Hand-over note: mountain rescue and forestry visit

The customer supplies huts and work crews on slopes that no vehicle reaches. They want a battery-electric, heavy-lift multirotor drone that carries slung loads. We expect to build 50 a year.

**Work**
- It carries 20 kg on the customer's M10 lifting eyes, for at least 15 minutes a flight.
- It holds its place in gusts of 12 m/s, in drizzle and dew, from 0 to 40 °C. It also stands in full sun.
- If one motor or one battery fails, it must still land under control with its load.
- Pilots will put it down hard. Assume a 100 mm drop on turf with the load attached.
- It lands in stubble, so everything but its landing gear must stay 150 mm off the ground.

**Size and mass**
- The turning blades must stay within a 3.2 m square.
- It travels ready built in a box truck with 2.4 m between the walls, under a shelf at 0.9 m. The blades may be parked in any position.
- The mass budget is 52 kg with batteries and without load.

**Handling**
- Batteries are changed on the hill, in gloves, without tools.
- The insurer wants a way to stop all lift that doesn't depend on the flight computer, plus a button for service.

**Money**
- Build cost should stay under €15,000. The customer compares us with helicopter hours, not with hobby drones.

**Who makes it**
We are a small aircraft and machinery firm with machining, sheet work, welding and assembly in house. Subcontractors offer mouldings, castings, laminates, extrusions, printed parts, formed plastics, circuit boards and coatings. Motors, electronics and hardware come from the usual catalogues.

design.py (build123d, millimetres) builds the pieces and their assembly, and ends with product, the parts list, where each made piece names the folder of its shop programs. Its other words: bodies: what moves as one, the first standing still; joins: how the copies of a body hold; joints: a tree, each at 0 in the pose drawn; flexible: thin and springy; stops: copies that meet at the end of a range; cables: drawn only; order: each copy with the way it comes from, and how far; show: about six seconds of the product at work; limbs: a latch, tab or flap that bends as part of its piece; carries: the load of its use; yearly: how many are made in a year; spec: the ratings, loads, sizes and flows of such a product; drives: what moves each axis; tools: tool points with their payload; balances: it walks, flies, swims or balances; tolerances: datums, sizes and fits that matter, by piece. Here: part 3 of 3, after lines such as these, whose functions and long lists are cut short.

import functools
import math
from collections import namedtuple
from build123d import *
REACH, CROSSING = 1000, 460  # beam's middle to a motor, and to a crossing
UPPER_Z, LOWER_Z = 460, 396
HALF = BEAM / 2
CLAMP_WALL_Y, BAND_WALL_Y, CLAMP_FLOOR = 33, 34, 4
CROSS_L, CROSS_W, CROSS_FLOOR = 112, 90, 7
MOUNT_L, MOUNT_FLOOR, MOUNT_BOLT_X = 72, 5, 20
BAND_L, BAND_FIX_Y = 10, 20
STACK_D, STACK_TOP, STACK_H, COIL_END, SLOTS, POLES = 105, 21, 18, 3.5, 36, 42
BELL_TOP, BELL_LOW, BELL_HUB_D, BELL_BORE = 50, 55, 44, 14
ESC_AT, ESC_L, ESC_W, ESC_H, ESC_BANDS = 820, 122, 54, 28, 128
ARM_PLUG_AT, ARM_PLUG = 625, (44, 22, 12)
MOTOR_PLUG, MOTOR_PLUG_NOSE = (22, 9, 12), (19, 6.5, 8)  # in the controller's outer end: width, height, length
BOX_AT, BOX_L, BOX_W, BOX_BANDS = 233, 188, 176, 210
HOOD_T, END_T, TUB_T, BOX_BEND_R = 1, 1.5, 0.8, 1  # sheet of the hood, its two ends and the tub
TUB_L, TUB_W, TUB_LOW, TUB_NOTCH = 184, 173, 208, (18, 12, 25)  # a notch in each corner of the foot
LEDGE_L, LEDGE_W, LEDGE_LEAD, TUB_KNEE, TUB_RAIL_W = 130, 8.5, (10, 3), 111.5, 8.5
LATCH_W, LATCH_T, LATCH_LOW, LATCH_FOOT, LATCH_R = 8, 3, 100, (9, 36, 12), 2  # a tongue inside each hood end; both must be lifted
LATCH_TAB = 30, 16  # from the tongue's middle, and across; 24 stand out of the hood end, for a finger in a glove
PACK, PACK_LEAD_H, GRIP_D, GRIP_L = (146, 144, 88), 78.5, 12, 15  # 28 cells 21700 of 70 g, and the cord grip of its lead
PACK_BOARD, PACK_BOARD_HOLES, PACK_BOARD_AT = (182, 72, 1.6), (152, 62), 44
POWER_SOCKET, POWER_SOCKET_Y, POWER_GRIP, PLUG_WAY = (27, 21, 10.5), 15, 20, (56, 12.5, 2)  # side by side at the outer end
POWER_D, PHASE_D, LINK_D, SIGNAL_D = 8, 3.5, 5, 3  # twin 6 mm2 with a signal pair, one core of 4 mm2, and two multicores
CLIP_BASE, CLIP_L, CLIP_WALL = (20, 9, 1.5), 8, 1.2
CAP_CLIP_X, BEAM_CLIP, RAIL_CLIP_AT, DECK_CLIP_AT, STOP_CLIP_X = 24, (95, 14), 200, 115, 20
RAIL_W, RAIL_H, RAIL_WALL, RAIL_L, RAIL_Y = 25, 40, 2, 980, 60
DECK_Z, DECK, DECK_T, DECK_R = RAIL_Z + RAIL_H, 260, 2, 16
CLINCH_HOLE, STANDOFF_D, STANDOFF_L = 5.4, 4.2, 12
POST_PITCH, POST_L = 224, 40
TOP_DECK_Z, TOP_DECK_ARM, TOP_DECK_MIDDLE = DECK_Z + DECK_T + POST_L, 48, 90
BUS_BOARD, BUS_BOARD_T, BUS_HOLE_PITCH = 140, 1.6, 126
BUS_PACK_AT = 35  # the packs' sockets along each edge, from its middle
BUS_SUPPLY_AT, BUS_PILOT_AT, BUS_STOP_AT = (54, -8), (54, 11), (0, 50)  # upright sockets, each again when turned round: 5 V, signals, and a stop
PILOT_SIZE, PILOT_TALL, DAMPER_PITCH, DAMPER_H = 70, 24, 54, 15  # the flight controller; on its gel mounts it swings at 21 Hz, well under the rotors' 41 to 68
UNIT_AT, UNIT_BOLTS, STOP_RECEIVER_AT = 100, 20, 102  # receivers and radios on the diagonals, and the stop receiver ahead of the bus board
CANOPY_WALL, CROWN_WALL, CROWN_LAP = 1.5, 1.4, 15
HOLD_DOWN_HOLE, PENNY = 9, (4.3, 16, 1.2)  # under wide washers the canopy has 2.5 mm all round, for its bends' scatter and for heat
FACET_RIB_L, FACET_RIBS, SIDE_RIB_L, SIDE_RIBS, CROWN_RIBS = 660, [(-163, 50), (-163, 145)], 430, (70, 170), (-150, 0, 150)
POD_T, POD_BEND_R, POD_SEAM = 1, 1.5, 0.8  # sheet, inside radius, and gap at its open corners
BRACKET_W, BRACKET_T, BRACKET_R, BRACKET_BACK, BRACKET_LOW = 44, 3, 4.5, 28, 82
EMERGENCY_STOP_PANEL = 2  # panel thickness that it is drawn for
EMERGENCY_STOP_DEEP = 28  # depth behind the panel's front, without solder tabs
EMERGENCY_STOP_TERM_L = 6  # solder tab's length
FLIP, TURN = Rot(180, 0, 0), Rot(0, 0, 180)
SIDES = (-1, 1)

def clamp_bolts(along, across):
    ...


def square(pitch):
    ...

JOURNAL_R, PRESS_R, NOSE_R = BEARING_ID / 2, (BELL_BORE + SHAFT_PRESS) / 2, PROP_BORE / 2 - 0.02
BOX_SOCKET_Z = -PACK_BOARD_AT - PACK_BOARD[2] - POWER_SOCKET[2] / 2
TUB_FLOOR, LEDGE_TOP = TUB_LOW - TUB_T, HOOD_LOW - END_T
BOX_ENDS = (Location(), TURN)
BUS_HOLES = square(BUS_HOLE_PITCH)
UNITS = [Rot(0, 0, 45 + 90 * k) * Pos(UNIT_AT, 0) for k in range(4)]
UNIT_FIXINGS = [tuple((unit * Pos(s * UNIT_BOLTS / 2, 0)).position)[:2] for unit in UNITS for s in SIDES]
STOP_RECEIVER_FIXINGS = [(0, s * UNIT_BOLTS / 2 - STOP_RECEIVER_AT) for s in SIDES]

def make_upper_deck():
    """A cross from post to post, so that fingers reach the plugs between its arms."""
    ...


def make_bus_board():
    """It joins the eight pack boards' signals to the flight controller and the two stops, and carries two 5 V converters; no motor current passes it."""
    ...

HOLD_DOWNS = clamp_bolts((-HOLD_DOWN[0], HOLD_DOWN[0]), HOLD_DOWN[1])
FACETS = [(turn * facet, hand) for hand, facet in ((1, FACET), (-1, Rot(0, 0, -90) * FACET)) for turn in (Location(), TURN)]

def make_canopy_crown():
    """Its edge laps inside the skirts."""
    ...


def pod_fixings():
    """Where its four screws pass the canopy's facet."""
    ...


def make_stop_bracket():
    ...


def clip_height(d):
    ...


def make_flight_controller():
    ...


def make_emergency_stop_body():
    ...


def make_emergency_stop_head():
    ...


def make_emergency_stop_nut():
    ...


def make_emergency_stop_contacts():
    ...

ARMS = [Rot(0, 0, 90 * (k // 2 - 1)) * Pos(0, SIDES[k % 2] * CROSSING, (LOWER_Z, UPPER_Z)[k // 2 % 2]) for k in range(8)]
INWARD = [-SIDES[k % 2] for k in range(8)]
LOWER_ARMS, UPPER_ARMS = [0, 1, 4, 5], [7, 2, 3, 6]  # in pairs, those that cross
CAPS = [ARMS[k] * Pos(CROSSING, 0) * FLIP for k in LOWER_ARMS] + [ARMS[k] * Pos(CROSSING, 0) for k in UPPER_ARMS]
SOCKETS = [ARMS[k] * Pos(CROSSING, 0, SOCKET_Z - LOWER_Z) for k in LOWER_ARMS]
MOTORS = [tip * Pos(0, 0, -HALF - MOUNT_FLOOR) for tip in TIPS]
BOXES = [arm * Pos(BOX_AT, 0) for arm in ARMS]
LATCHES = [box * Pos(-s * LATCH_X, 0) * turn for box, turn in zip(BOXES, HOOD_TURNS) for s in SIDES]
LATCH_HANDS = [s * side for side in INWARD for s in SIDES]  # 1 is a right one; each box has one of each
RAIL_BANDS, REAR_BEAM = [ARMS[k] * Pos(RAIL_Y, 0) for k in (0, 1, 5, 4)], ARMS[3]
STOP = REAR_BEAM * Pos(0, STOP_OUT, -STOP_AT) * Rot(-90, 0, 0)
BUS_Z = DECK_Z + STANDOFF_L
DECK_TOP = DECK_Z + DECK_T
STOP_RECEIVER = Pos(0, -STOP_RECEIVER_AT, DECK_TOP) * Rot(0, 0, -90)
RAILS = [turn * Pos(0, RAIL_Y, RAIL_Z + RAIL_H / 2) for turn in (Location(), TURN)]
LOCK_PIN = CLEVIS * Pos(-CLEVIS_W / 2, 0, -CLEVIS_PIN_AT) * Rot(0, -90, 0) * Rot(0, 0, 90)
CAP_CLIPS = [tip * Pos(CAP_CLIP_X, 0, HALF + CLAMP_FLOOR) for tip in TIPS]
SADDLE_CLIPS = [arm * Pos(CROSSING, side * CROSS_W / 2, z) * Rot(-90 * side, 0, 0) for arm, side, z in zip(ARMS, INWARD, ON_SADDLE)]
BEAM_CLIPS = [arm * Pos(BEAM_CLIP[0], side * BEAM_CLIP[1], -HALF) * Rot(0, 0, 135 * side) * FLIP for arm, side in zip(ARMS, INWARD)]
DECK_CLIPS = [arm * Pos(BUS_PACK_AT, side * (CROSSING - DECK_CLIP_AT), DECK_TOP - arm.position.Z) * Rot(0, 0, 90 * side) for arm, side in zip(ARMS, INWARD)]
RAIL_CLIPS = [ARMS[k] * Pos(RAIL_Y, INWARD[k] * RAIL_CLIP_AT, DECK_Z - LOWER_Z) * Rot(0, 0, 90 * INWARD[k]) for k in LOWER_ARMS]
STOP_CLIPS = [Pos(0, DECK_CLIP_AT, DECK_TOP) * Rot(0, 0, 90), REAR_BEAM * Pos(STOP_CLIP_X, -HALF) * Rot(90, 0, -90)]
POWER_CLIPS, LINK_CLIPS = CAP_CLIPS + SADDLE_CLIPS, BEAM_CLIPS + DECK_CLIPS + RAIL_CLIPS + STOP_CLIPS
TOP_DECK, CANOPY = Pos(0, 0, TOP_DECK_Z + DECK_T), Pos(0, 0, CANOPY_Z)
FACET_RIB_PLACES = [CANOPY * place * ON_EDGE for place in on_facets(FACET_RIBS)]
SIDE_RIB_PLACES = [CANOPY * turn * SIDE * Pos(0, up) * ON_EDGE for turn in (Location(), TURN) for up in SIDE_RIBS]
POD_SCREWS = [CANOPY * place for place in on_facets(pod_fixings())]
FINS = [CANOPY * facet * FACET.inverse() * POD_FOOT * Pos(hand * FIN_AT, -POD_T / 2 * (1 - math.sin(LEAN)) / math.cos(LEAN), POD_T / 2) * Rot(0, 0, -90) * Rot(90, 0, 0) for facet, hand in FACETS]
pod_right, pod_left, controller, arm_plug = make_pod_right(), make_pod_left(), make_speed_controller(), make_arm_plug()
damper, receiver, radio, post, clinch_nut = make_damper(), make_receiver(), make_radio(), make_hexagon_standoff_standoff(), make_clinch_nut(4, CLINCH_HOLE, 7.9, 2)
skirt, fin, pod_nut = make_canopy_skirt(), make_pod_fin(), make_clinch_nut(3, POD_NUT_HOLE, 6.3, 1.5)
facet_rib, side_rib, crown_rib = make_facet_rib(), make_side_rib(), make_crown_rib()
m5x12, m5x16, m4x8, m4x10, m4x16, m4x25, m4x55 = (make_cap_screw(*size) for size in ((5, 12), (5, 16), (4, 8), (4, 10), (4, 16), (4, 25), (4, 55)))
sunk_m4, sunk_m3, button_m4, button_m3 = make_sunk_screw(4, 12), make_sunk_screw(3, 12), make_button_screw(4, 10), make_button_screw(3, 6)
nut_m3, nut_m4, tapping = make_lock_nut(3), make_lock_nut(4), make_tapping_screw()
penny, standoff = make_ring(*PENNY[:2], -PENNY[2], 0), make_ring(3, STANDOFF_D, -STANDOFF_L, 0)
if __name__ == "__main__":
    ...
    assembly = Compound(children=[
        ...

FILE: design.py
        *[Pos(x, y, DECK_Z) * standoff for x, y in BUS_HOLES],  # Standoff
        Pos(0, 0, BUS_Z) * make_bus_board(),  # Bus board-1
        *[Pos(x, y, BUS_Z + BUS_BOARD_T) * button_m3 for x, y in BUS_HOLES],  # Bus board screw
        *[Pos(x, y, DECK_TOP) * post for x, y in square(POST_PITCH)],  # Post
        *[Pos(x, y) * end * m4x8 for end in (Pos(0, 0, DECK_Z) * FLIP, TOP_DECK) for x, y in square(POST_PITCH)],  # Post screw
        Pos(0, 0, TOP_DECK_Z) * make_upper_deck(),  # Upper deck-1
        *[TOP_DECK * Pos(x, y) * damper for x, y in square(DAMPER_PITCH)],  # Damper
        *[Pos(x, y, TOP_DECK_Z) * FLIP * nut_m4 for x, y in square(DAMPER_PITCH)],  # Damper nut
        TOP_DECK * Pos(0, 0, DAMPER_H) * make_flight_controller(),  # Flight controller-1
        *[TOP_DECK * unit * receiver for unit in UNITS[::2]],  # Satellite receiver
        *[TOP_DECK * unit * radio for unit in UNITS[1::2]],  # Radio
        *[Pos(x, y, TOP_DECK_Z) * FLIP * button_m3 for x, y in UNIT_FIXINGS],  # Unit screw
        STOP_RECEIVER * radio,  # Stop receiver-1
        *[Pos(x, y, DECK_Z) * FLIP * button_m3 for x, y in STOP_RECEIVER_FIXINGS],  # Stop receiver screw
        *[CANOPY * turn * skirt for turn in (Location(), TURN)],  # Canopy skirt
        CANOPY * make_canopy_crown(),  # Canopy crown-1
        *[place * facet_rib for place in FACET_RIB_PLACES],  # Facet rib
        *[place * side_rib for place in SIDE_RIB_PLACES],  # Side rib
        *[CANOPY * Pos(0, y) * Rot(90, 0, 0) * crown_rib for y in CROWN_RIBS],  # Crown rib
        *[CANOPY * turn * pod_right for turn in (Location(), TURN)],  # Vent pod right
        *[CANOPY * turn * pod_left for turn in (Location(), TURN)],  # Vent pod left
        *[place * fin for place in FINS],  # Pod fin
        *[place * Pos(0, 0, POD_T) * pod_nut for place in POD_SCREWS],  # Pod nut
        *[place * Pos(0, 0, -CANOPY_WALL) * FLIP * button_m3 for place in POD_SCREWS],  # Pod screw
        *[CANOPY * Pos(x, y, CANOPY_WALL + POD_T) * penny for x, y in HOLD_DOWNS],  # Canopy washer
        *[CANOPY * Pos(x, y, CANOPY_WALL + POD_T + PENNY[2]) * button_m4 for x, y in HOLD_DOWNS],  # Canopy screw
        REAR_BEAM * make_stop_bracket(),  # Stop bracket-1
        *[REAR_BEAM * FLIP * Pos(0, s * BAND_FIX_Y, HALF + CLAMP_FLOOR + BRACKET_T) * nut_m3 for s in SIDES],  # Bracket nut
        STOP * make_emergency_stop_body(),  # Stop body-1
        STOP * make_emergency_stop_head(),  # Stop button-1
        STOP * Pos(0, 0, EMERGENCY_STOP_PANEL - BRACKET_T) * make_emergency_stop_nut(),  # Stop nut-1
        STOP * make_emergency_stop_contacts(),  # Stop contacts-1
    ])


# ---------------------------------------------------------------- product

def of(name, k, each=1):
    """The copies of a piece that belong to unit k."""
    return [f"{name}-{k * each + i + 1}" for i in range(each)]


def one(name, k):
    return f"{name}-{k + 1}"


def way(place, direction=(0, 0, 1)):
    return [round(v, 4) for v in (place * Pos(direction)).position - place.position]


def put(copies, coming, travel):
    return {"put": [copies] if isinstance(copies, str) else copies, "from": coming, "travel": travel}


def group(name, first, *steps):
    return {"group": name, "steps": [{"put": [first]}, *steps]}


def lead(d, place, *points, finish="black rubber"):
    """A cable through points of that place, each with the way in which it runs there."""
    return {"d": d, "finish": finish, "through": [["frame", [round(v, 2) for v in (place * Pos(at)).position], way(place, Vector(along).normalized())] for at, along in points]}


def tapped(d, places, deep):
    return [{"male": False, "d": d, "pitch": {3: 0.5, 4: 0.7}[d], "from": [x, y, 0], "to": [x, y, deep]} for x, y in places]


ABOVE, BELOW = [0, 0, 1], [0, 0, -1]
BEAM_OF = [0, 2, 1, 3, 2, 0, 3, 1]  # the beam of each arm
PROPELLERS = [one(("Propeller CCW", "Propeller CW")[k % 2], k // 2) for k in range(8)]
TUB_PLAY, TUB_TRAVEL, LATCH_LIFT = (BOX_W - TUB_W) / 2 - HOOD_T, 180, 4.5  # to the inner skirt; until the tub is clear of the hood, with the nearest propeller turned aside; degrees
PODS = of("Vent pod right", 0, 2) + of("Vent pod left", 0, 2)


def frame_steps():
    """Beams, crossings and legs."""
    steps = []
    for b, arm in enumerate(ARMS[::2]):
        arms = [k for k in range(8) if BEAM_OF[k] == b]
        steps.append(group(f"beam {b + 1}", one("Beam", b), *[put(one("Beam plug", k), way(ARMS[k], (1, 0, 0)), 30) for k in arms]))
    steps += [group(f"cross cap {c + 1}", one("Cross cap", c), put(one("Cross dowel", c), way(cap), 20)) for c, cap in enumerate(CAPS)]
    steps += [group(f"leg {c + 1}", one("Leg socket", c), put(one("Leg", c), BELOW, 80), put(one("Leg bolt", c), way(socket, (1, 0, 0)), 60),
                    put(one("Leg nut", c), way(socket, (-1, 0, 0)), 15), put(one("Foot", c), BELOW, 20)) for c, socket in enumerate(SOCKETS)]
    return steps + [
        {"put": of("Cross saddle", 0, 4)},
        put(["@beam 1", "@beam 3"], BELOW, 60), put([f"@cross cap {c}" for c in (1, 2, 3, 4)], BELOW, 50), put(of("Cross screw", 0, 32), BELOW, 50),
        put(["@beam 2", "@beam 4"], ABOVE, 60), put([f"@cross cap {c}" for c in (5, 6, 7, 8)], ABOVE, 50), put(of("Cross screw", 1, 32), ABOVE, 50),
        put([f"@leg {c}" for c in (1, 2, 3, 4)], BELOW, 20), put(of("Socket screw", 0, 16), BELOW, 20)]


def bearing(n):
    return [one("Bearing outer ring", n), one("Bearing inner ring", n)]


def arm_steps():
    """Motors and speed controllers."""
    steps = []
    for k in range(8):
        steps += [
            group(f"spindle {k + 1}", one("Shaft", k), put(bearing(2 * k + 1), ABOVE, 45), put(one("Bearing sleeve", k), ABOVE, 40), put(bearing(2 * k), ABOVE, 20),
                  put(one("Wave washer", k), ABOVE, 15), put(one("Shaft circlip", k), ABOVE, 15)),
            group(f"bell {k + 1}", one("Bell", k), put(of("Propeller dowel", k, 2), BELOW, 12), put(one("Magnet ring", k), ABOVE, 60)),
            # The bell is pressed on before the mount is fitted, against an anvil on the shaft's end, through the base's bore.
            group(f"motor {k + 1}", one("Motor base", k), put(f"@spindle {k + 1}", BELOW, 50), put(one("Bore circlip", k), BELOW, 30), put(one("Stator", k), BELOW, 55),
                  put(f"@bell {k + 1}", BELOW, 55), put(one("Motor mount", k), ABOVE, 10), put(of("Motor screw", k, 4), ABOVE, 45)),
            group(f"motor cap {k + 1}", one("Motor cap", k), put(one("Motor dowel", k), ABOVE, 15)),
            group(f"controller {k + 1}", one("Speed controller", k), put(of("Band saddle", k, 2), BELOW, 10), put(of("Controller screw", k, 4), BELOW, 45))]
    each = lambda name: [f"@{name} {k + 1}" for k in range(8)]
    return steps + [put(each("motor"), BELOW, 40), put(each("motor cap"), ABOVE, 40), put(of("Mount screw", 0, 32), ABOVE, 45),
                    put(each("controller"), ABOVE, 40), put(of("Band strap", 0, 16), BELOW, 40), put(of("Band screw", 0, 32), BELOW, 45), put(of("Arm plug", 0, 8), ABOVE, 20),
                    *[put(one("Motor plug", k), way(arm, (1, 0, 0)), 12) for k, arm in enumerate(ARMS)]]


def deck_steps():
    rails = [put(copies, way(rail, (0, 1, 0)), 40) for n, rail in enumerate(RAILS) for copies in (one("Deck rail", n), of("Clevis screw", n, 2))]
    return [
        group("flight controller", "Flight controller-1", put(of("Damper", 0, 4), BELOW, 15)),
        group("upper deck", "Upper deck-1", put("@flight controller", ABOVE, 15), put(of("Damper nut", 0, 4), BELOW, 15),
              put(of("Satellite receiver", 0, 2) + of("Radio", 0, 2), ABOVE, 15), put(of("Unit screw", 0, 8), BELOW, 15)),
        group("decks", "Lower deck-1", put(of("Clinch nut", 0, 4), ABOVE, 10), put(of("Standoff", 0, 4), BELOW, 15), put(of("Post", 0, 4), ABOVE, 10), put(of("Post screw", 0, 4), BELOW, 15),
              put("Stop receiver-1", ABOVE, 15), put(of("Stop receiver screw", 0, 2), BELOW, 15),
              put("Bus board-1", ABOVE, 40), put(of("Bus board screw", 0, 4), ABOVE, 15), put("@upper deck", ABOVE, 20), put(of("Post screw", 1, 4), ABOVE, 15)),
        group("deck", "Payload clevis-1", *rails, put(of("Band saddle", 8, 4), BELOW, 10),
              put(of("Saddle screw", 4, 8), BELOW, 45), put(of("Rail nut", 0, 8), ABOVE, 45), put("@decks", ABOVE, 10), put(of("Deck screw", 0, 4), BELOW, 50)),
        put("@deck", ABOVE, 120), put(of("Band strap", 8, 4), BELOW, 40), put(of("Band screw", 8, 8), BELOW, 45), put(["Ball lock pin-1", "Lock pin handle-1", "Lock pin button-1"], [-1, 0, 0], 55)]


def box_steps():
    steps = []
    for k, box in enumerate(BOXES):
        ends = [(2 * k + n, way(box * end, (1, 0, 0)), way(box * end, (-1, 0, 0))) for n, end in enumerate(BOX_ENDS)]
        plates = [step for n, outside, _ in ends for step in (put(f"@hood end {n + 1}", outside, 15), put(of("Hood rivet", n, 4), outside, 10))]
        pack = {"put": [one("Battery pack", k), one("Pack cord grip", k)], "path": [way(box, move) for move in ((0, 0, 30), (-8, 0, 0), (0, 0, 90))]}
        steps += [
            *[group(f"hood end {n + 1}", one("Hood end", n), put(latch_piece(n), inside, 40), put(of("Latch screw", n, 2), outside, 10)) for n, outside, inside in ends],
            group(f"pack board {k + 1}", one("Pack board", k), put([one("Power socket", k), one("Outlet socket", k)], BELOW, 15)),
            # For service the board tilts out between the ledges.
            group(f"hood {k + 1}", one("Box hood", k), put(of("Hood standoff", k, 4), ABOVE, 15), put(f"@pack board {k + 1}", BELOW, 70), put(of("Pack board screw", k, 4), BELOW, 70), *plates,
                  put(of("Band saddle", 8 + k, 2), ABOVE, 10), put(of("Saddle screw", k, 4), ABOVE, 45), put(of("Hood nut", k, 4), BELOW, 10)),
            group(f"battery {k + 1}", one("Box tub", k), *[put(of("Tub rivet", n, 2), outside, 10) for n, outside, _ in ends], pack)]
    steps += [put([f"@hood {k + 1}" for k in range(8)], BELOW, 40), put(of("Band strap", 1, 16), ABOVE, 40), put(of("Band screw", 1, 32), ABOVE, 45)]
    for k, box in enumerate(BOXES):
        steps += [put(f"@battery {k + 1}", way(box, (0, -INWARD[k], 0)), TUB_TRAVEL), put([one("Outlet plug", k), one("Power plug", k)], way(box, (1, 0, 0)), 15)]
    return steps


def clip_steps():
    return [put(one(name, n), way(place), 10) for name, places in (("Power clip", POWER_CLIPS), ("Link clip", LINK_CLIPS)) for n, place in enumerate(places)]


def stop_steps():
    aft, forward = [0, 1, 0], [0, -1, 0]
    return [group("stop", "Stop bracket-1", put("Band saddle-37", ABOVE, 10), put(of("Saddle screw", 20, 2), ABOVE, 45), put(of("Bracket nut", 0, 2), BELOW, 10),
                  put(["Stop body-1", "Stop button-1"], aft, 15), put("Stop nut-1", forward, 15), put("Stop contacts-1", forward, 15)),
            put("@stop", BELOW, 40), put("Band strap-37", ABOVE, 40), put(of("Band screw", 36, 2), ABOVE, 45)]


def last_steps():
    """The canopy, and the propellers once all else has been tried."""
    built = []
    for n, (facet, hand) in enumerate(FACETS):
        nuts = [{"put": [nut], "path": [way(facet, move) for move in ((0, 0, 6), (-hand * u / 2, 50 - w / 2, 0), (0, 0, -40))]} for nut, (u, w) in zip(of("Pod nut", n, 4), pod_fixings())]
        built.append(group(f"pod {n + 1}", PODS[n], *nuts, put(one("Pod fin", n), way(FINS[n], (0.6, 0.8, 0)), 15)))
    pods = [step for n, (facet, _) in enumerate(FACETS) for step in (put(f"@pod {n + 1}", way(facet), 30), put(of("Pod screw", n, 4), way(facet, (0, 0, -1)), 15))]
    ribs = [put(one(name, n), way(place, (0, 1, 0)), 15) for name, places in (("Facet rib", FACET_RIB_PLACES), ("Side rib", SIDE_RIB_PLACES)) for n, place in enumerate(places)]
    return [*built, group("canopy", "Canopy skirt-1", put("Canopy skirt-2", [-0.4, 0.9, 0], 60), put("Canopy crown-1", BELOW, 310), put(of("Crown rib", 0, 3), BELOW, 30), *pods, *ribs),
            put("@canopy", ABOVE, 220), put(of("Canopy washer", 0, 4), ABOVE, 10), put(of("Canopy screw", 0, 4), ABOVE, 20),
            put(PROPELLERS, BELOW, 15), put(of("Propeller plate", 0, 8), BELOW, 10), put(of("Propeller screw", 0, 32), BELOW, 30)]

def joins():
    pairs = []
    for k in range(8):
        beam = one("Beam", BEAM_OF[k])
        pairs += [[one("Motor dowel", k), one("Motor cap", k), "press"], [one("Cross dowel", k), one("Cross cap", k), "press"],
                  [one("Stator", k), one("Motor base", k), "glue"], [one("Magnet ring", k), one("Bell", k), "glue"], [one("Shaft", k), one("Bell", k), "press"],
                  [one("Arm plug", k), beam, "glue"],  # only its inner half is taped down, and the other pulls out
                  [one("Battery pack", k), one("Box tub", k), "glue"],  # by foam tape
                  [one("Motor plug", k), one("Speed controller", k), "press"],  # by its sprung contacts and its latch
                  [one("Bore circlip", k), one("Motor base", k), "snap"], [one("Shaft circlip", k), one("Shaft", k), "snap"]]
        pairs += [[key, one("Bell", k), "press"] for key in of("Propeller dowel", k, 2)] + [[standoff, one("Box hood", k), "press"] for standoff in of("Hood standoff", k, 4)]
        # Both rings are push fits, held by shoulder, sleeve and circlips; the upper inner ring slides under the wave washer
        pairs += [[ring, one("Motor base", k), "press"] for ring in of("Bearing outer ring", k, 2)] + [[ring, one("Shaft", k), "press"] for ring in of("Bearing inner ring", k, 2)]
        for kind in ("Power", "Outlet"):  # the plugs hold by their sprung contacts and their latches
            pairs += [[one(kind + " socket", k), one("Pack board", k), "solder"], [one(kind + " plug", k), one(kind + " socket", k), "press"]]
    saddles = [one("Cross saddle", (LOWER_ARMS + UPPER_ARMS).index(k) % 4) for k in range(8)]
    decks = ["Lower deck-1"] * 8 + [one("Deck rail", place.position.Y < 0) for place in RAIL_CLIPS] + ["Lower deck-1", one("Beam", BEAM_OF[3])]
    for name, bases in (("Power clip", of("Motor cap", 0, 8) + saddles), ("Link clip", [one("Beam", b) for b in BEAM_OF] + decks)):
        pairs += [[one(name, n), base, "glue"] for n, base in enumerate(bases)]
    # The ribs of plugs and feet are made for a 1 mm wall, and fold back in the tube; they are drawn as they sit
    pairs += [[one("Beam plug", k), one("Beam", BEAM_OF[k]), "press"] for k in range(8)] + [[one("Foot", c), one("Leg", c), "press"] for c in range(4)]
    pairs += [[one("Leg", c), one("Leg socket", c), "glue"] for c in range(4)] + [[one("Pod fin", n), pod, "glue"] for n, pod in enumerate(PODS)]
    pairs += [[nut, pod, "press"] for n, pod in enumerate(PODS) for nut in of("Pod nut", n, 4)]  # clinched in the flat blank, before it is folded
    pairs += [["Canopy skirt-1", "Canopy skirt-2", "weld"]] + [["Canopy crown-1", skirt, "glue"] for skirt in of("Canopy skirt", 0, 2)]  # a hot-gas seam, and a glued lap
    pairs += [[rib, "Canopy crown-1", "glue"] for rib in of("Crown rib", 0, 3)]
    for name in ("Facet rib", "Side rib"):
        pairs += [[rib, one("Canopy skirt", n % 2), "glue"] for n in range(4 if name == "Facet rib" else 2) for rib in of(name, n, 2)]
    pairs += [["Ball lock pin-1", "Payload clevis-1", "snap"]]  # by its two balls, which its button frees
    return pairs + [[part, "Lower deck-1", "press"] for part in of("Clinch nut", 0, 4) + of("Standoff", 0, 4)]


OUT, BACK, ACROSS = (1, 0, 0), (-1, 0, 0), (0, 1, 0)


def through(clip, d, place, side=1):
    """Both ends of a clip, as points of that place; side: -1 where y is counted the other way."""
    ends = [(place.inverse() * clip * Pos(s * CLIP_L / 2, 0, clip_height(d))).position for s in SIDES]
    ends = [Vector(end.X, side * end.Y, end.Z) for end in ends]
    return [(tuple(end), tuple(ends[1] - ends[0])) for end in ends]


def arm_cables(k):
    """Points are given as for an odd arm, with y toward the frame's middle."""
    arm, side = ARMS[k], INWARD[k]
    run = lambda d, *points: lead(d, arm, *[[(x, side * y, z) for x, y, z in point] for point in points])
    held = lambda clip, d: through(clip, d, arm, side)
    deck_z, plug_z, esc_z = DECK_Z - arm.position.Z, HALF + ARM_PLUG[2] / 2, HALF + CLAMP_FLOOR + ESC_H / 2
    coil, plug_out, plug_in = REACH + 48, ARM_PLUG_AT + ARM_PLUG[0] / 2, ARM_PLUG_AT - ARM_PLUG[0] / 2
    box_out, box_in, pack_z = BOX_AT + PACK_BOARD[0] / 2 + POWER_GRIP, BOX_AT - PACK_BOARD[0] / 2, PACK_LEAD_H - TUB_FLOOR
    socket_y, beside = side * POWER_SOCKET_Y, CROSS_W / 2 + clip_height(POWER_D)
    phases = [run(PHASE_D, ((ESC_AT + ESC_L / 2 + MOTOR_PLUG[2], 7 * s, esc_z), OUT), ((REACH - 50, 4.5 * s, 40), OUT),
                  *[((x, 1.8 * s, z + (-1 if s else 2.1)), along) for (x, _, z), along in held(CAP_CLIPS[k], POWER_D)],
                  ((coil, 4.5 * s, 20), BELOW), ((coil, 4.5 * s, COIL_END - STACK_TOP - MOUNT_FLOOR - HALF), BELOW)) for s in (-1, 0, 1)]
    to_plug = [run(d, ((ESC_AT - ESC_L / 2, y, esc_z), BACK), ((plug_out + 30, y, plug_z - 1), BACK), ((plug_out, y, plug_z), BACK)) for d, y in ((POWER_D, -2), (SIGNAL_D, 4))]
    on_rail = [((RAIL_Y + 20, RAIL_CLIP_AT - 70, deck_z - 4), (-0.15, 1, 0.6)), *held(RAIL_CLIPS[LOWER_ARMS.index(k)], LINK_D)] if k in LOWER_ARMS else []
    from_pack = run(POWER_D, ((BOX_AT + PACK[0] / 2, 0, pack_z), OUT), ((box_out, 0, pack_z), OUT), ((box_out + 37, socket_y / 2, (pack_z + BOX_SOCKET_Z) / 2), (0, 0.2 * side, 1)),
                    ((box_out, socket_y, BOX_SOCKET_Z), BACK))
    from_pack["through"][0][0] = f"battery {k + 1}"  # it leaves with its pack, and is unplugged first
    return phases + to_plug + [
        from_pack,
        run(POWER_D, ((box_out, -socket_y, BOX_SOCKET_Z), OUT), ((box_out + 32, 26 - socket_y / 2, BOX_SOCKET_Z + 6), (0.3 - 0.2 * side, 1, 0.3)), ((CROSSING - 54, beside + 3, -26), (1, 0.15, 0.7)),
            *held(SADDLE_CLIPS[k], POWER_D), ((CROSSING + 56, beside, 12), (1, -0.1, 0.45)), ((plug_in - 48, 31, 34), (1, -0.8, 0.3)), ((plug_in, 0, plug_z), OUT)),
        run(LINK_D, ((box_in, 0, BOX_SOCKET_Z), BACK), *held(BEAM_CLIPS[k], LINK_D), ((RAIL_Y + 20, 50, -30), (-0.1, 1, 0.3)), *on_rail, *held(DECK_CLIPS[k], LINK_D),
            ((BUS_PACK_AT, CROSSING - BUS_BOARD / 2, deck_z + STANDOFF_L + BUS_BOARD_T + 3.5), ACROSS))]


def deck_cables():
    socket_z, pilot_z, corner = BUS_Z + BUS_BOARD_T + 7, TOP_DECK_Z + DECK_T + DAMPER_H + PILOT_TALL / 2, PILOT_SIZE / math.sqrt(2) - 1.7
    to_pilot = [lead(d, turn, ((x, y, socket_z), ABOVE), ((x + 8, y, pilot_z - 22), ABOVE), ((PILOT_SIZE / 2, y, pilot_z), BACK), finish=finish)
                for turn in (Location(), TURN) for d, (x, y), finish in ((SIGNAL_D, BUS_SUPPLY_AT, "red rubber"), (LINK_D, BUS_PILOT_AT, "black rubber"))]
    units = [lead(SIGNAL_D, TOP_DECK * unit, ((-near, 0, z), BACK), ((corner - UNIT_AT, 0, DAMPER_H + 4), BACK)) for unit, (near, z) in zip(UNITS, [(16, 4), (28, 9)] * 2)]
    contacts, y = (STOP * Pos(4.4, -6.6, -EMERGENCY_STOP_DEEP - EMERGENCY_STOP_TERM_L)).position, BUS_STOP_AT[1]
    on_deck, on_beam = (through(clip, LINK_D, Location()) for clip in STOP_CLIPS)
    button = lead(LINK_D, Location(), ((0, y, socket_z), ABOVE), ((0, y + 18, socket_z + 18), ACROSS), ((0, y + 38, socket_z + 2), (0, 0.4, -1)), *on_deck,
                  ((STOP_CLIP_X, CROSSING - HALF - 28, UPPER_Z + 28), ACROSS), *on_beam, ((STOP_CLIP_X, CROSSING - HALF - 4, UPPER_Z - HALF), BELOW), (tuple(contacts), ACROSS))
    receiver = lead(SIGNAL_D, TURN, ((0, y, socket_z), ABOVE), ((0, y + 17, socket_z + 15), ACROSS), ((0, y + 34, DECK_TOP + 16), BELOW))
    return to_pilot + units + [button, receiver]


def latch_piece(n):
    return one("Tub latch right" if LATCH_HANDS[n] > 0 else "Tub latch left", n // 2)


def latch(n):
    """The tongue of one of a hood's two latches."""
    root = LATCH_FOOT[1] / 2 + LATCH_R
    return {"name": f"latch {n + 1}", "of": latch_piece(n), "box": [[-LATCH_W - LATCH_TAB[0], root, -TUB_KNEE], [LATCH_W + LATCH_TAB[0], BOX_W / 2, -PACK_BOARD_AT]],
            "at": list((LATCHES[n] * Pos(0, root, LATCH_T / 2 - LATCH_LOW)).position), "axis": way(LATCHES[n], OUT), "range": [0, LATCH_LIFT]}


def battery_slide(k):
    return {"name": f"battery {k + 1}", "type": "slide", "on": "frame", "moves": f"battery {k + 1}", "at": list((BOXES[k] * Pos(0, 0, -LEDGE_TOP)).position), "axis": way(BOXES[k], (0, -INWARD[k], 0)),
            "range": [-TUB_PLAY, TUB_TRAVEL], "comes_out": True, "after": {latch(2 * k + n)["name"]: LATCH_LIFT for n in range(2)}, "holds_by": [latch_piece(2 * k), one("Box tub", k)]}


BLACK, GREY, NYLON_BLACK, PLAIN_ABS = "#1e1e20 anodised", "#8d887e paint", "#222225 plastic", "grey plastic"
ALLOY, SHEET_ALLOY = "aluminium 6061-T6", "aluminium 5052-H32"
MOTOR_KIT = "frameless outrunner motor kit 105 x 18, 36 slots, 42 poles, 100 rpm/V, 51.8 V 65 A 3210 W"
PACK_UNIT = "lithium-ion battery pack 14S2P 51.8 V 10 Ah, 70 A, 100 A peak, with protection board, thermistor, CAN gauge and lead"
PROPELLER = "two-blade propeller 35 x 11.5 inch, carbon and epoxy, balanced to G2.5, 4,500 rpm, "
POWER_PAIR = "connector, two poles of 70 A continuous and two signal pins, keyed and latching, "
STOP_UNIT = "emergency stop button 16 mm, 30 mm head, twist release, 1 NO + 1 NC"
LOCK_PIN_UNIT = "ball lock pin 10 x 40, T handle, stainless, 43 kN double shear"
MADE = {
    "Beam": (ALLOY, "#343437 paint"), "Cross saddle": (ALLOY, BLACK), "Cross cap": (ALLOY, BLACK), "Leg socket": (ALLOY, BLACK), "Leg": (ALLOY, "#343437 paint"),
    "Motor mount": (ALLOY, BLACK), "Motor cap": (ALLOY, BLACK), "Band saddle": (ALLOY, BLACK), "Band strap": (ALLOY, BLACK),
    "Motor base": (ALLOY, BLACK), "Bell": (ALLOY, BLACK), "Shaft": ("stainless steel 303", "stainless steel"), "Bearing sleeve": (ALLOY, "aluminium"),
    "Propeller plate": (ALLOY, BLACK), "Facet rib": ("ABS", PLAIN_ABS), "Side rib": ("ABS", PLAIN_ABS), "Crown rib": ("ABS", PLAIN_ABS),
    "Box hood": (SHEET_ALLOY, BLACK), "Hood end": (SHEET_ALLOY, BLACK), "Box tub": (SHEET_ALLOY, BLACK), "Tub latch right": ("PA12", NYLON_BLACK), "Tub latch left": ("PA12", NYLON_BLACK),
    "Pack board": ("FR4", "green plastic"), "Bus board": ("FR4", "green plastic"),
    "Deck rail": (ALLOY, BLACK), "Lower deck": (ALLOY, BLACK), "Upper deck": (ALLOY, BLACK), "Payload clevis": (ALLOY, BLACK), "Stop bracket": (SHEET_ALLOY, BLACK),
    "Canopy skirt": ("ABS", GREY), "Canopy crown": ("ABS", GREY), "Vent pod right": (SHEET_ALLOY, GREY), "Vent pod left": (SHEET_ALLOY, GREY), "Pod fin": (ALLOY, GREY)}
# Nuts have nylon rings, and screws in tapped holes have thread locker
# Pod and canopy screws pass through ABS: they are fitted dry, with a nylon patch, and the pod screws only snug, at 0.15 N m over the patch's drag
STANDARD = {
    "Cross screw": "ISO4762 M5x16", "Socket screw": "ISO4762 M4x10", "Leg bolt": "ISO4762 M4x55", "Leg nut": "ISO10511 M4", "Mount screw": "ISO4762 M4x16",
    "Motor screw": "ISO10642 M4x12", "Propeller screw": "ISO4762 M4x25", "Band screw": "ISO4762 M4x16", "Saddle screw": "ISO10642 M3x12", "Rail nut": "ISO10511 M3",
    "Cross dowel": "ISO2338 4x8", "Motor dowel": "ISO2338 4x8", "Propeller dowel": "ISO2338 3x8", "Bearing outer ring": "BEARING 6902", "Bearing inner ring": "BEARING 6902",
    "Hood nut": "ISO10511 M3", "Controller screw": "ISO10642 M3x10", "Bracket nut": "ISO10511 M3", "Pack board screw": "ISO7380 M3x6", "Pod screw": "ISO7380 M3x6", "Pod nut": "CLINCH M3",
    "Clevis screw": "ISO4762 M5x12", "Deck screw": "ISO4762 M4x8", "Post screw": "ISO4762 M4x8", "Clinch nut": "CLINCH M4", "Standoff": "STANDOFF M3x12",
    "Hood standoff": "STANDOFF M3x10", "Latch screw": "TAPPING 2.9x6.5",
    "Bus board screw": "ISO7380 M3x6", "Unit screw": "ISO7380 M3x6", "Stop receiver screw": "ISO7380 M3x6", "Damper nut": "ISO10511 M4", "Canopy screw": "ISO7380 M4x10"}
UNIT_THREADS = tapped(3, [(s * UNIT_BOLTS / 2, 0) for s in SIDES], 6)

product = {
    "name": "Heavy-lift octocopter",
    "yearly": 50,
    "pieces": {
        **{name: {"folder": name.lower().replace(" ", "_"), "material": material, "finish": finish} for name, (material, finish) in MADE.items()},
        **{name: {"bought": size} for name, size in STANDARD.items()},
        "Hood rivet": {"bought": "RIVET 3x2.5", "material": "aluminium", "finish": BLACK},
        "Tub rivet": {"bought": "RIVET 3x1.7", "material": "aluminium", "finish": BLACK},
        "Stator": {"bought": MOTOR_KIT, "material": "electrical steel", "finish": "#3c2418 paint", "grams": 490},
        "Magnet ring": {"bought": MOTOR_KIT, "material": "steel", "finish": "#1e1e20 paint", "grams": 340},
        "Propeller CCW": {"bought": PROPELLER + "anticlockwise", "finish": NYLON_BLACK, "grams": 230},
        "Propeller CW": {"bought": PROPELLER + "clockwise", "finish": NYLON_BLACK, "grams": 230},
        "Bore circlip": {"bought": "bore circlip DIN 472 28 x 1.2, groove 29.4 x 1.3", "material": "spring steel", "finish": "blackened spring steel", "grams": 1.777},
        "Shaft circlip": {"bought": "shaft circlip DIN 471 15 x 1, groove 14.3 x 1.1", "material": "spring steel", "finish": "blackened spring steel", "grams": 0.718},
        "Wave washer": {"bought": "wave spring washer for bearing 626, 18.6 x 15.3 x 0.25, 25 N", "material": "spring steel", "finish": "bright steel", "grams": 0.172, "flexible": True},
        "Speed controller": {"bought": "sensorless brushless speed controller 14S 51.8 V 100 A, opto-isolated input, potted, in an aluminium case", "material": "aluminium", "finish": BLACK, "grams": 240,
                             "threads": tapped(3, clamp_bolts((-ESC_BANDS / 2, ESC_BANDS / 2), BAND_FIX_Y), 7)},
        "Arm plug": {"bought": "connector pair AS150U, 70 A, with four signal pins", "material": "pa6", "finish": "#b8202c plastic", "grams": 26},
        "Power socket": {"bought": "board " + POWER_PAIR + "pins", "material": "pa6", "finish": NYLON_BLACK, "grams": 12},
        "Outlet socket": {"bought": "board " + POWER_PAIR + "sleeves", "material": "pa6", "finish": NYLON_BLACK, "grams": 12},
        "Power plug": {"bought": "cable " + POWER_PAIR + "sleeves", "material": "pa6", "finish": NYLON_BLACK, "grams": 11},
        "Outlet plug": {"bought": "cable " + POWER_PAIR + "pins", "material": "pa6", "finish": NYLON_BLACK, "grams": 11},
        "Motor plug": {"bought": "cable connector, three poles, keyed and latching, 60 A, 100 A peak", "material": "pa6", "finish": NYLON_BLACK, "grams": 9},
        "Battery pack": {"bought": PACK_UNIT, "finish": "aluminium", "grams": 2300},
        "Pack cord grip": {"bought": PACK_UNIT, "material": "rubber", "finish": "black rubber", "grams": 2},
        "Power clip": {"bought": "self-adhesive cable clip for 8 mm", "material": "pa6", "finish": NYLON_BLACK, "grams": 0.6},
        "Link clip": {"bought": "self-adhesive cable clip for 5 mm", "material": "pa6", "finish": NYLON_BLACK, "grams": 0.5},
        "Canopy washer": {"bought": "large or penny washer M4, 16 x 1.2, zinc steel", "material": "mild steel", "finish": "zinc steel", "grams": 1.76},
        "Beam plug": {"bought": "tube end plug for tube 60 x 60 x 1-2.5, flat head", "material": "polyethylene", "finish": NYLON_BLACK, "grams": 14},
        "Foot": {"bought": "tube end plug or cap, plug for tube dia. 40 x 1-2.5", "material": "polyethylene", "finish": NYLON_BLACK, "grams": 7.1},
        "Post": {"bought": "hexagon standoff M4 x 40, female-female, 7 across flats, brass", "material": "brass", "finish": "brass", "grams": 12.78,
                 "threads": [{"male": False, "d": 4, "pitch": 0.7, "from": [0, 0, end], "to": [0, 0, end + s * 10]} for end, s in ((0, 1), (POST_L, -1))]},
        "Damper": {"bought": "silicone gel vibration mount 10 x 15 M4, two studs 10 mm, 0.5 N/mm, for 20 to 60 g", "material": "zinc steel", "finish": "grey rubber", "grams": 4,
                   "threads": [{"male": True, "d": 4, "pitch": 0.7, "from": [0, 0, end], "to": [0, 0, end + s * 10]} for end, s in ((0, -1), (DAMPER_H, 1))]},
        "Flight controller": {"bought": "flight controller, three inertial units, eight motor outputs, CAN, two 5 V inputs, 4 W", "material": "aluminium", "finish": "dark grey paint", "grams": 110,
                              "threads": tapped(4, square(DAMPER_PITCH), 12)},
        "Satellite receiver": {"bought": "GNSS receiver with compass on a mast, 5 V 1 W", "finish": NYLON_BLACK, "grams": 75, "threads": UNIT_THREADS},
        "Radio": {"bought": "control and telemetry radio with aerial, 5 V 3 W", "material": "aluminium", "finish": "dark grey paint", "grams": 55, "threads": UNIT_THREADS},
        "Stop receiver": {"bought": "radio stop receiver with aerial and latching relay, 1 NO + 1 NC, 5 V 0.5 W", "material": "aluminium", "finish": "yellow paint", "grams": 55, "threads": UNIT_THREADS},
        "Ball lock pin": {"bought": LOCK_PIN_UNIT, "material": "stainless steel 304", "finish": "stainless steel", "grams": 38},
        "Lock pin handle": {"bought": LOCK_PIN_UNIT, "material": "pa6", "finish": "black plastic", "grams": 8.5},
        "Lock pin button": {"bought": LOCK_PIN_UNIT, "material": "aluminium", "finish": "red", "grams": 0.81},
        "Stop body": {"bought": STOP_UNIT, "material": "pa6", "finish": "black plastic", "grams": 5, "threads": [{"male": True, "d": 16, "pitch": 1, "from": [0, 0, -9.5], "to": [0, 0, -0.5]}]},
        "Stop button": {"bought": STOP_UNIT, "material": "pa6", "finish": "red plastic", "grams": 6},
        "Stop nut": {"bought": STOP_UNIT, "material": "pa6", "finish": "grey plastic", "grams": 1.5, "threads": [{"male": False, "d": 16, "pitch": 1, "from": [0, 0, -5.9], "to": [0, 0, -2]}]},
        "Stop contacts": {"bought": STOP_UNIT, "material": "pa6", "finish": "grey plastic", "grams": 5},
    },
    "bodies": {"frame": ["Beam-1"],
               **{f"rotor {k + 1}": [*(one(name, k) for name in ("Shaft", "Bell", "Magnet ring", "Wave washer", "Shaft circlip", "Propeller plate")), PROPELLERS[k],
                                     *of("Bearing inner ring", k, 2), *of("Propeller dowel", k, 2), *of("Propeller screw", k, 4)] for k in range(8)},
               **{f"battery {k + 1}": [*(one(name, k) for name in ("Box tub", "Battery pack", "Pack cord grip")), *of("Tub rivet", k, 4)] for k in range(8)}},
    "joins": joins(),
    "joints": [{"name": f"rotor {k + 1}", "type": "hinge", "on": "frame", "moves": f"rotor {k + 1}", "at": list((motor * Pos(0, 0, -STACK_TOP - STACK_H / 2)).position), "axis": [0, 0, INWARD[k]]}
               for k, motor in enumerate(MOTORS)] + [battery_slide(k) for k in range(8)],
    "limbs": [latch(n) for n in range(len(LATCHES))],
    "stops": [{"joint": f"battery {k + 1}", "at": -TUB_PLAY, "between": [one("Box tub", k), one("Box hood", k)]} for k in range(8)],
    # 100 rpm/V is 0.095 N m an ampere: 42 A for good, 65 A at the peak. With the payload a rotor hovers at 3,050 rpm and 3.4 N m; at 4,100 rpm and 6 N m it lifts 174 N, which takes 49 V with all losses.
    "drives": [{"joint": f"rotor {k + 1}", "by": [one("Stator", k), one("Magnet ring", k)], "rated": 4, "peak": 6.2, "speed": 24600} for k in range(8)],
    "tools": [{"on": "Ball lock pin-1", "at": [0, 0, LOCK_PIN.position.Z], "payload_kg": 20}],
    "carries": [{"on": ["Ball lock pin-1"], "newtons": 200}],
    # Bell and propeller hang on this press fit alone, so its seat is held as close as the bearings' journal.
    "tolerances": {"Shaft": {"features": [{"at": [PRESS_R, 0, -BELL_TOP], "size": "js6", "ra": 0.8}]}},
    "balances": True,  # it flies
    # Power, eight times 51.8 V: each 14S pack feeds only its own motor, so packs never charge each other, and a short or a flat pack costs one rotor.
    # It runs by the pack's lead to its pack board (three 25 A fuses, precharge, transistor switch), by the outlet lead and arm plug to the speed controller, and by the motor plug
    # and three phase leads to the stator: 25 A in hover, for 20 minutes with 15% left, and 65 A at the peak. The motors have no brakes or encoders.
    # Links: an eight-core lead from each pack board to the bus board carries 51.8 V fused at 1 A, minus, set, off, CAN, and the throttle, which goes on in the outlet lead.
    # Each pack reports its voltage, current, charge and temperature on CAN, and the flight controller warns, returns and lands by the weakest.
    # 5 V, twice 4 A for 2.5 A of load: one converter on the odd packs and one on the even, ahead of the switches, each by its own lead to the flight controller,
    # which feeds and reads both satellite receivers and both radios. Its throttles, CAN, arm and stop signals run in two like leads, either of which is enough.
    # Stop: a pack board is off when its pack is plugged in, and holds itself on after a pulse from the flight controller; no broken lead can drop it.
    # The stop receiver, worked from outside the rotors, or the button, for service, turns all eight off past the flight controller, and keeps them off. Each must both open
    # its NC contact and close its NO contact for that, and the flight controller will not arm until it has seen the stop work. Released, they start nothing.
    # The thin leads end in keyed, latching JST plugs, which are not drawn
    "cables": [cable for k in range(8) for cable in arm_cables(k)] + deck_cables(),
    "order": frame_steps() + arm_steps() + deck_steps() + box_steps() + stop_steps() + clip_steps() + last_steps(),
    "show": [{"move": {f"rotor {k + 1}": turns * 360 for k in range(8)}, "seconds": seconds, "steady": True} for turns, seconds in ((1, 1.5), (4, 1.5), (13, 3))],
    "spec": {"grams": 52000, "volts": 51.8, "loads": [{"on": "Motor base-1", "newtons": 174, "way": ABOVE}]},
}
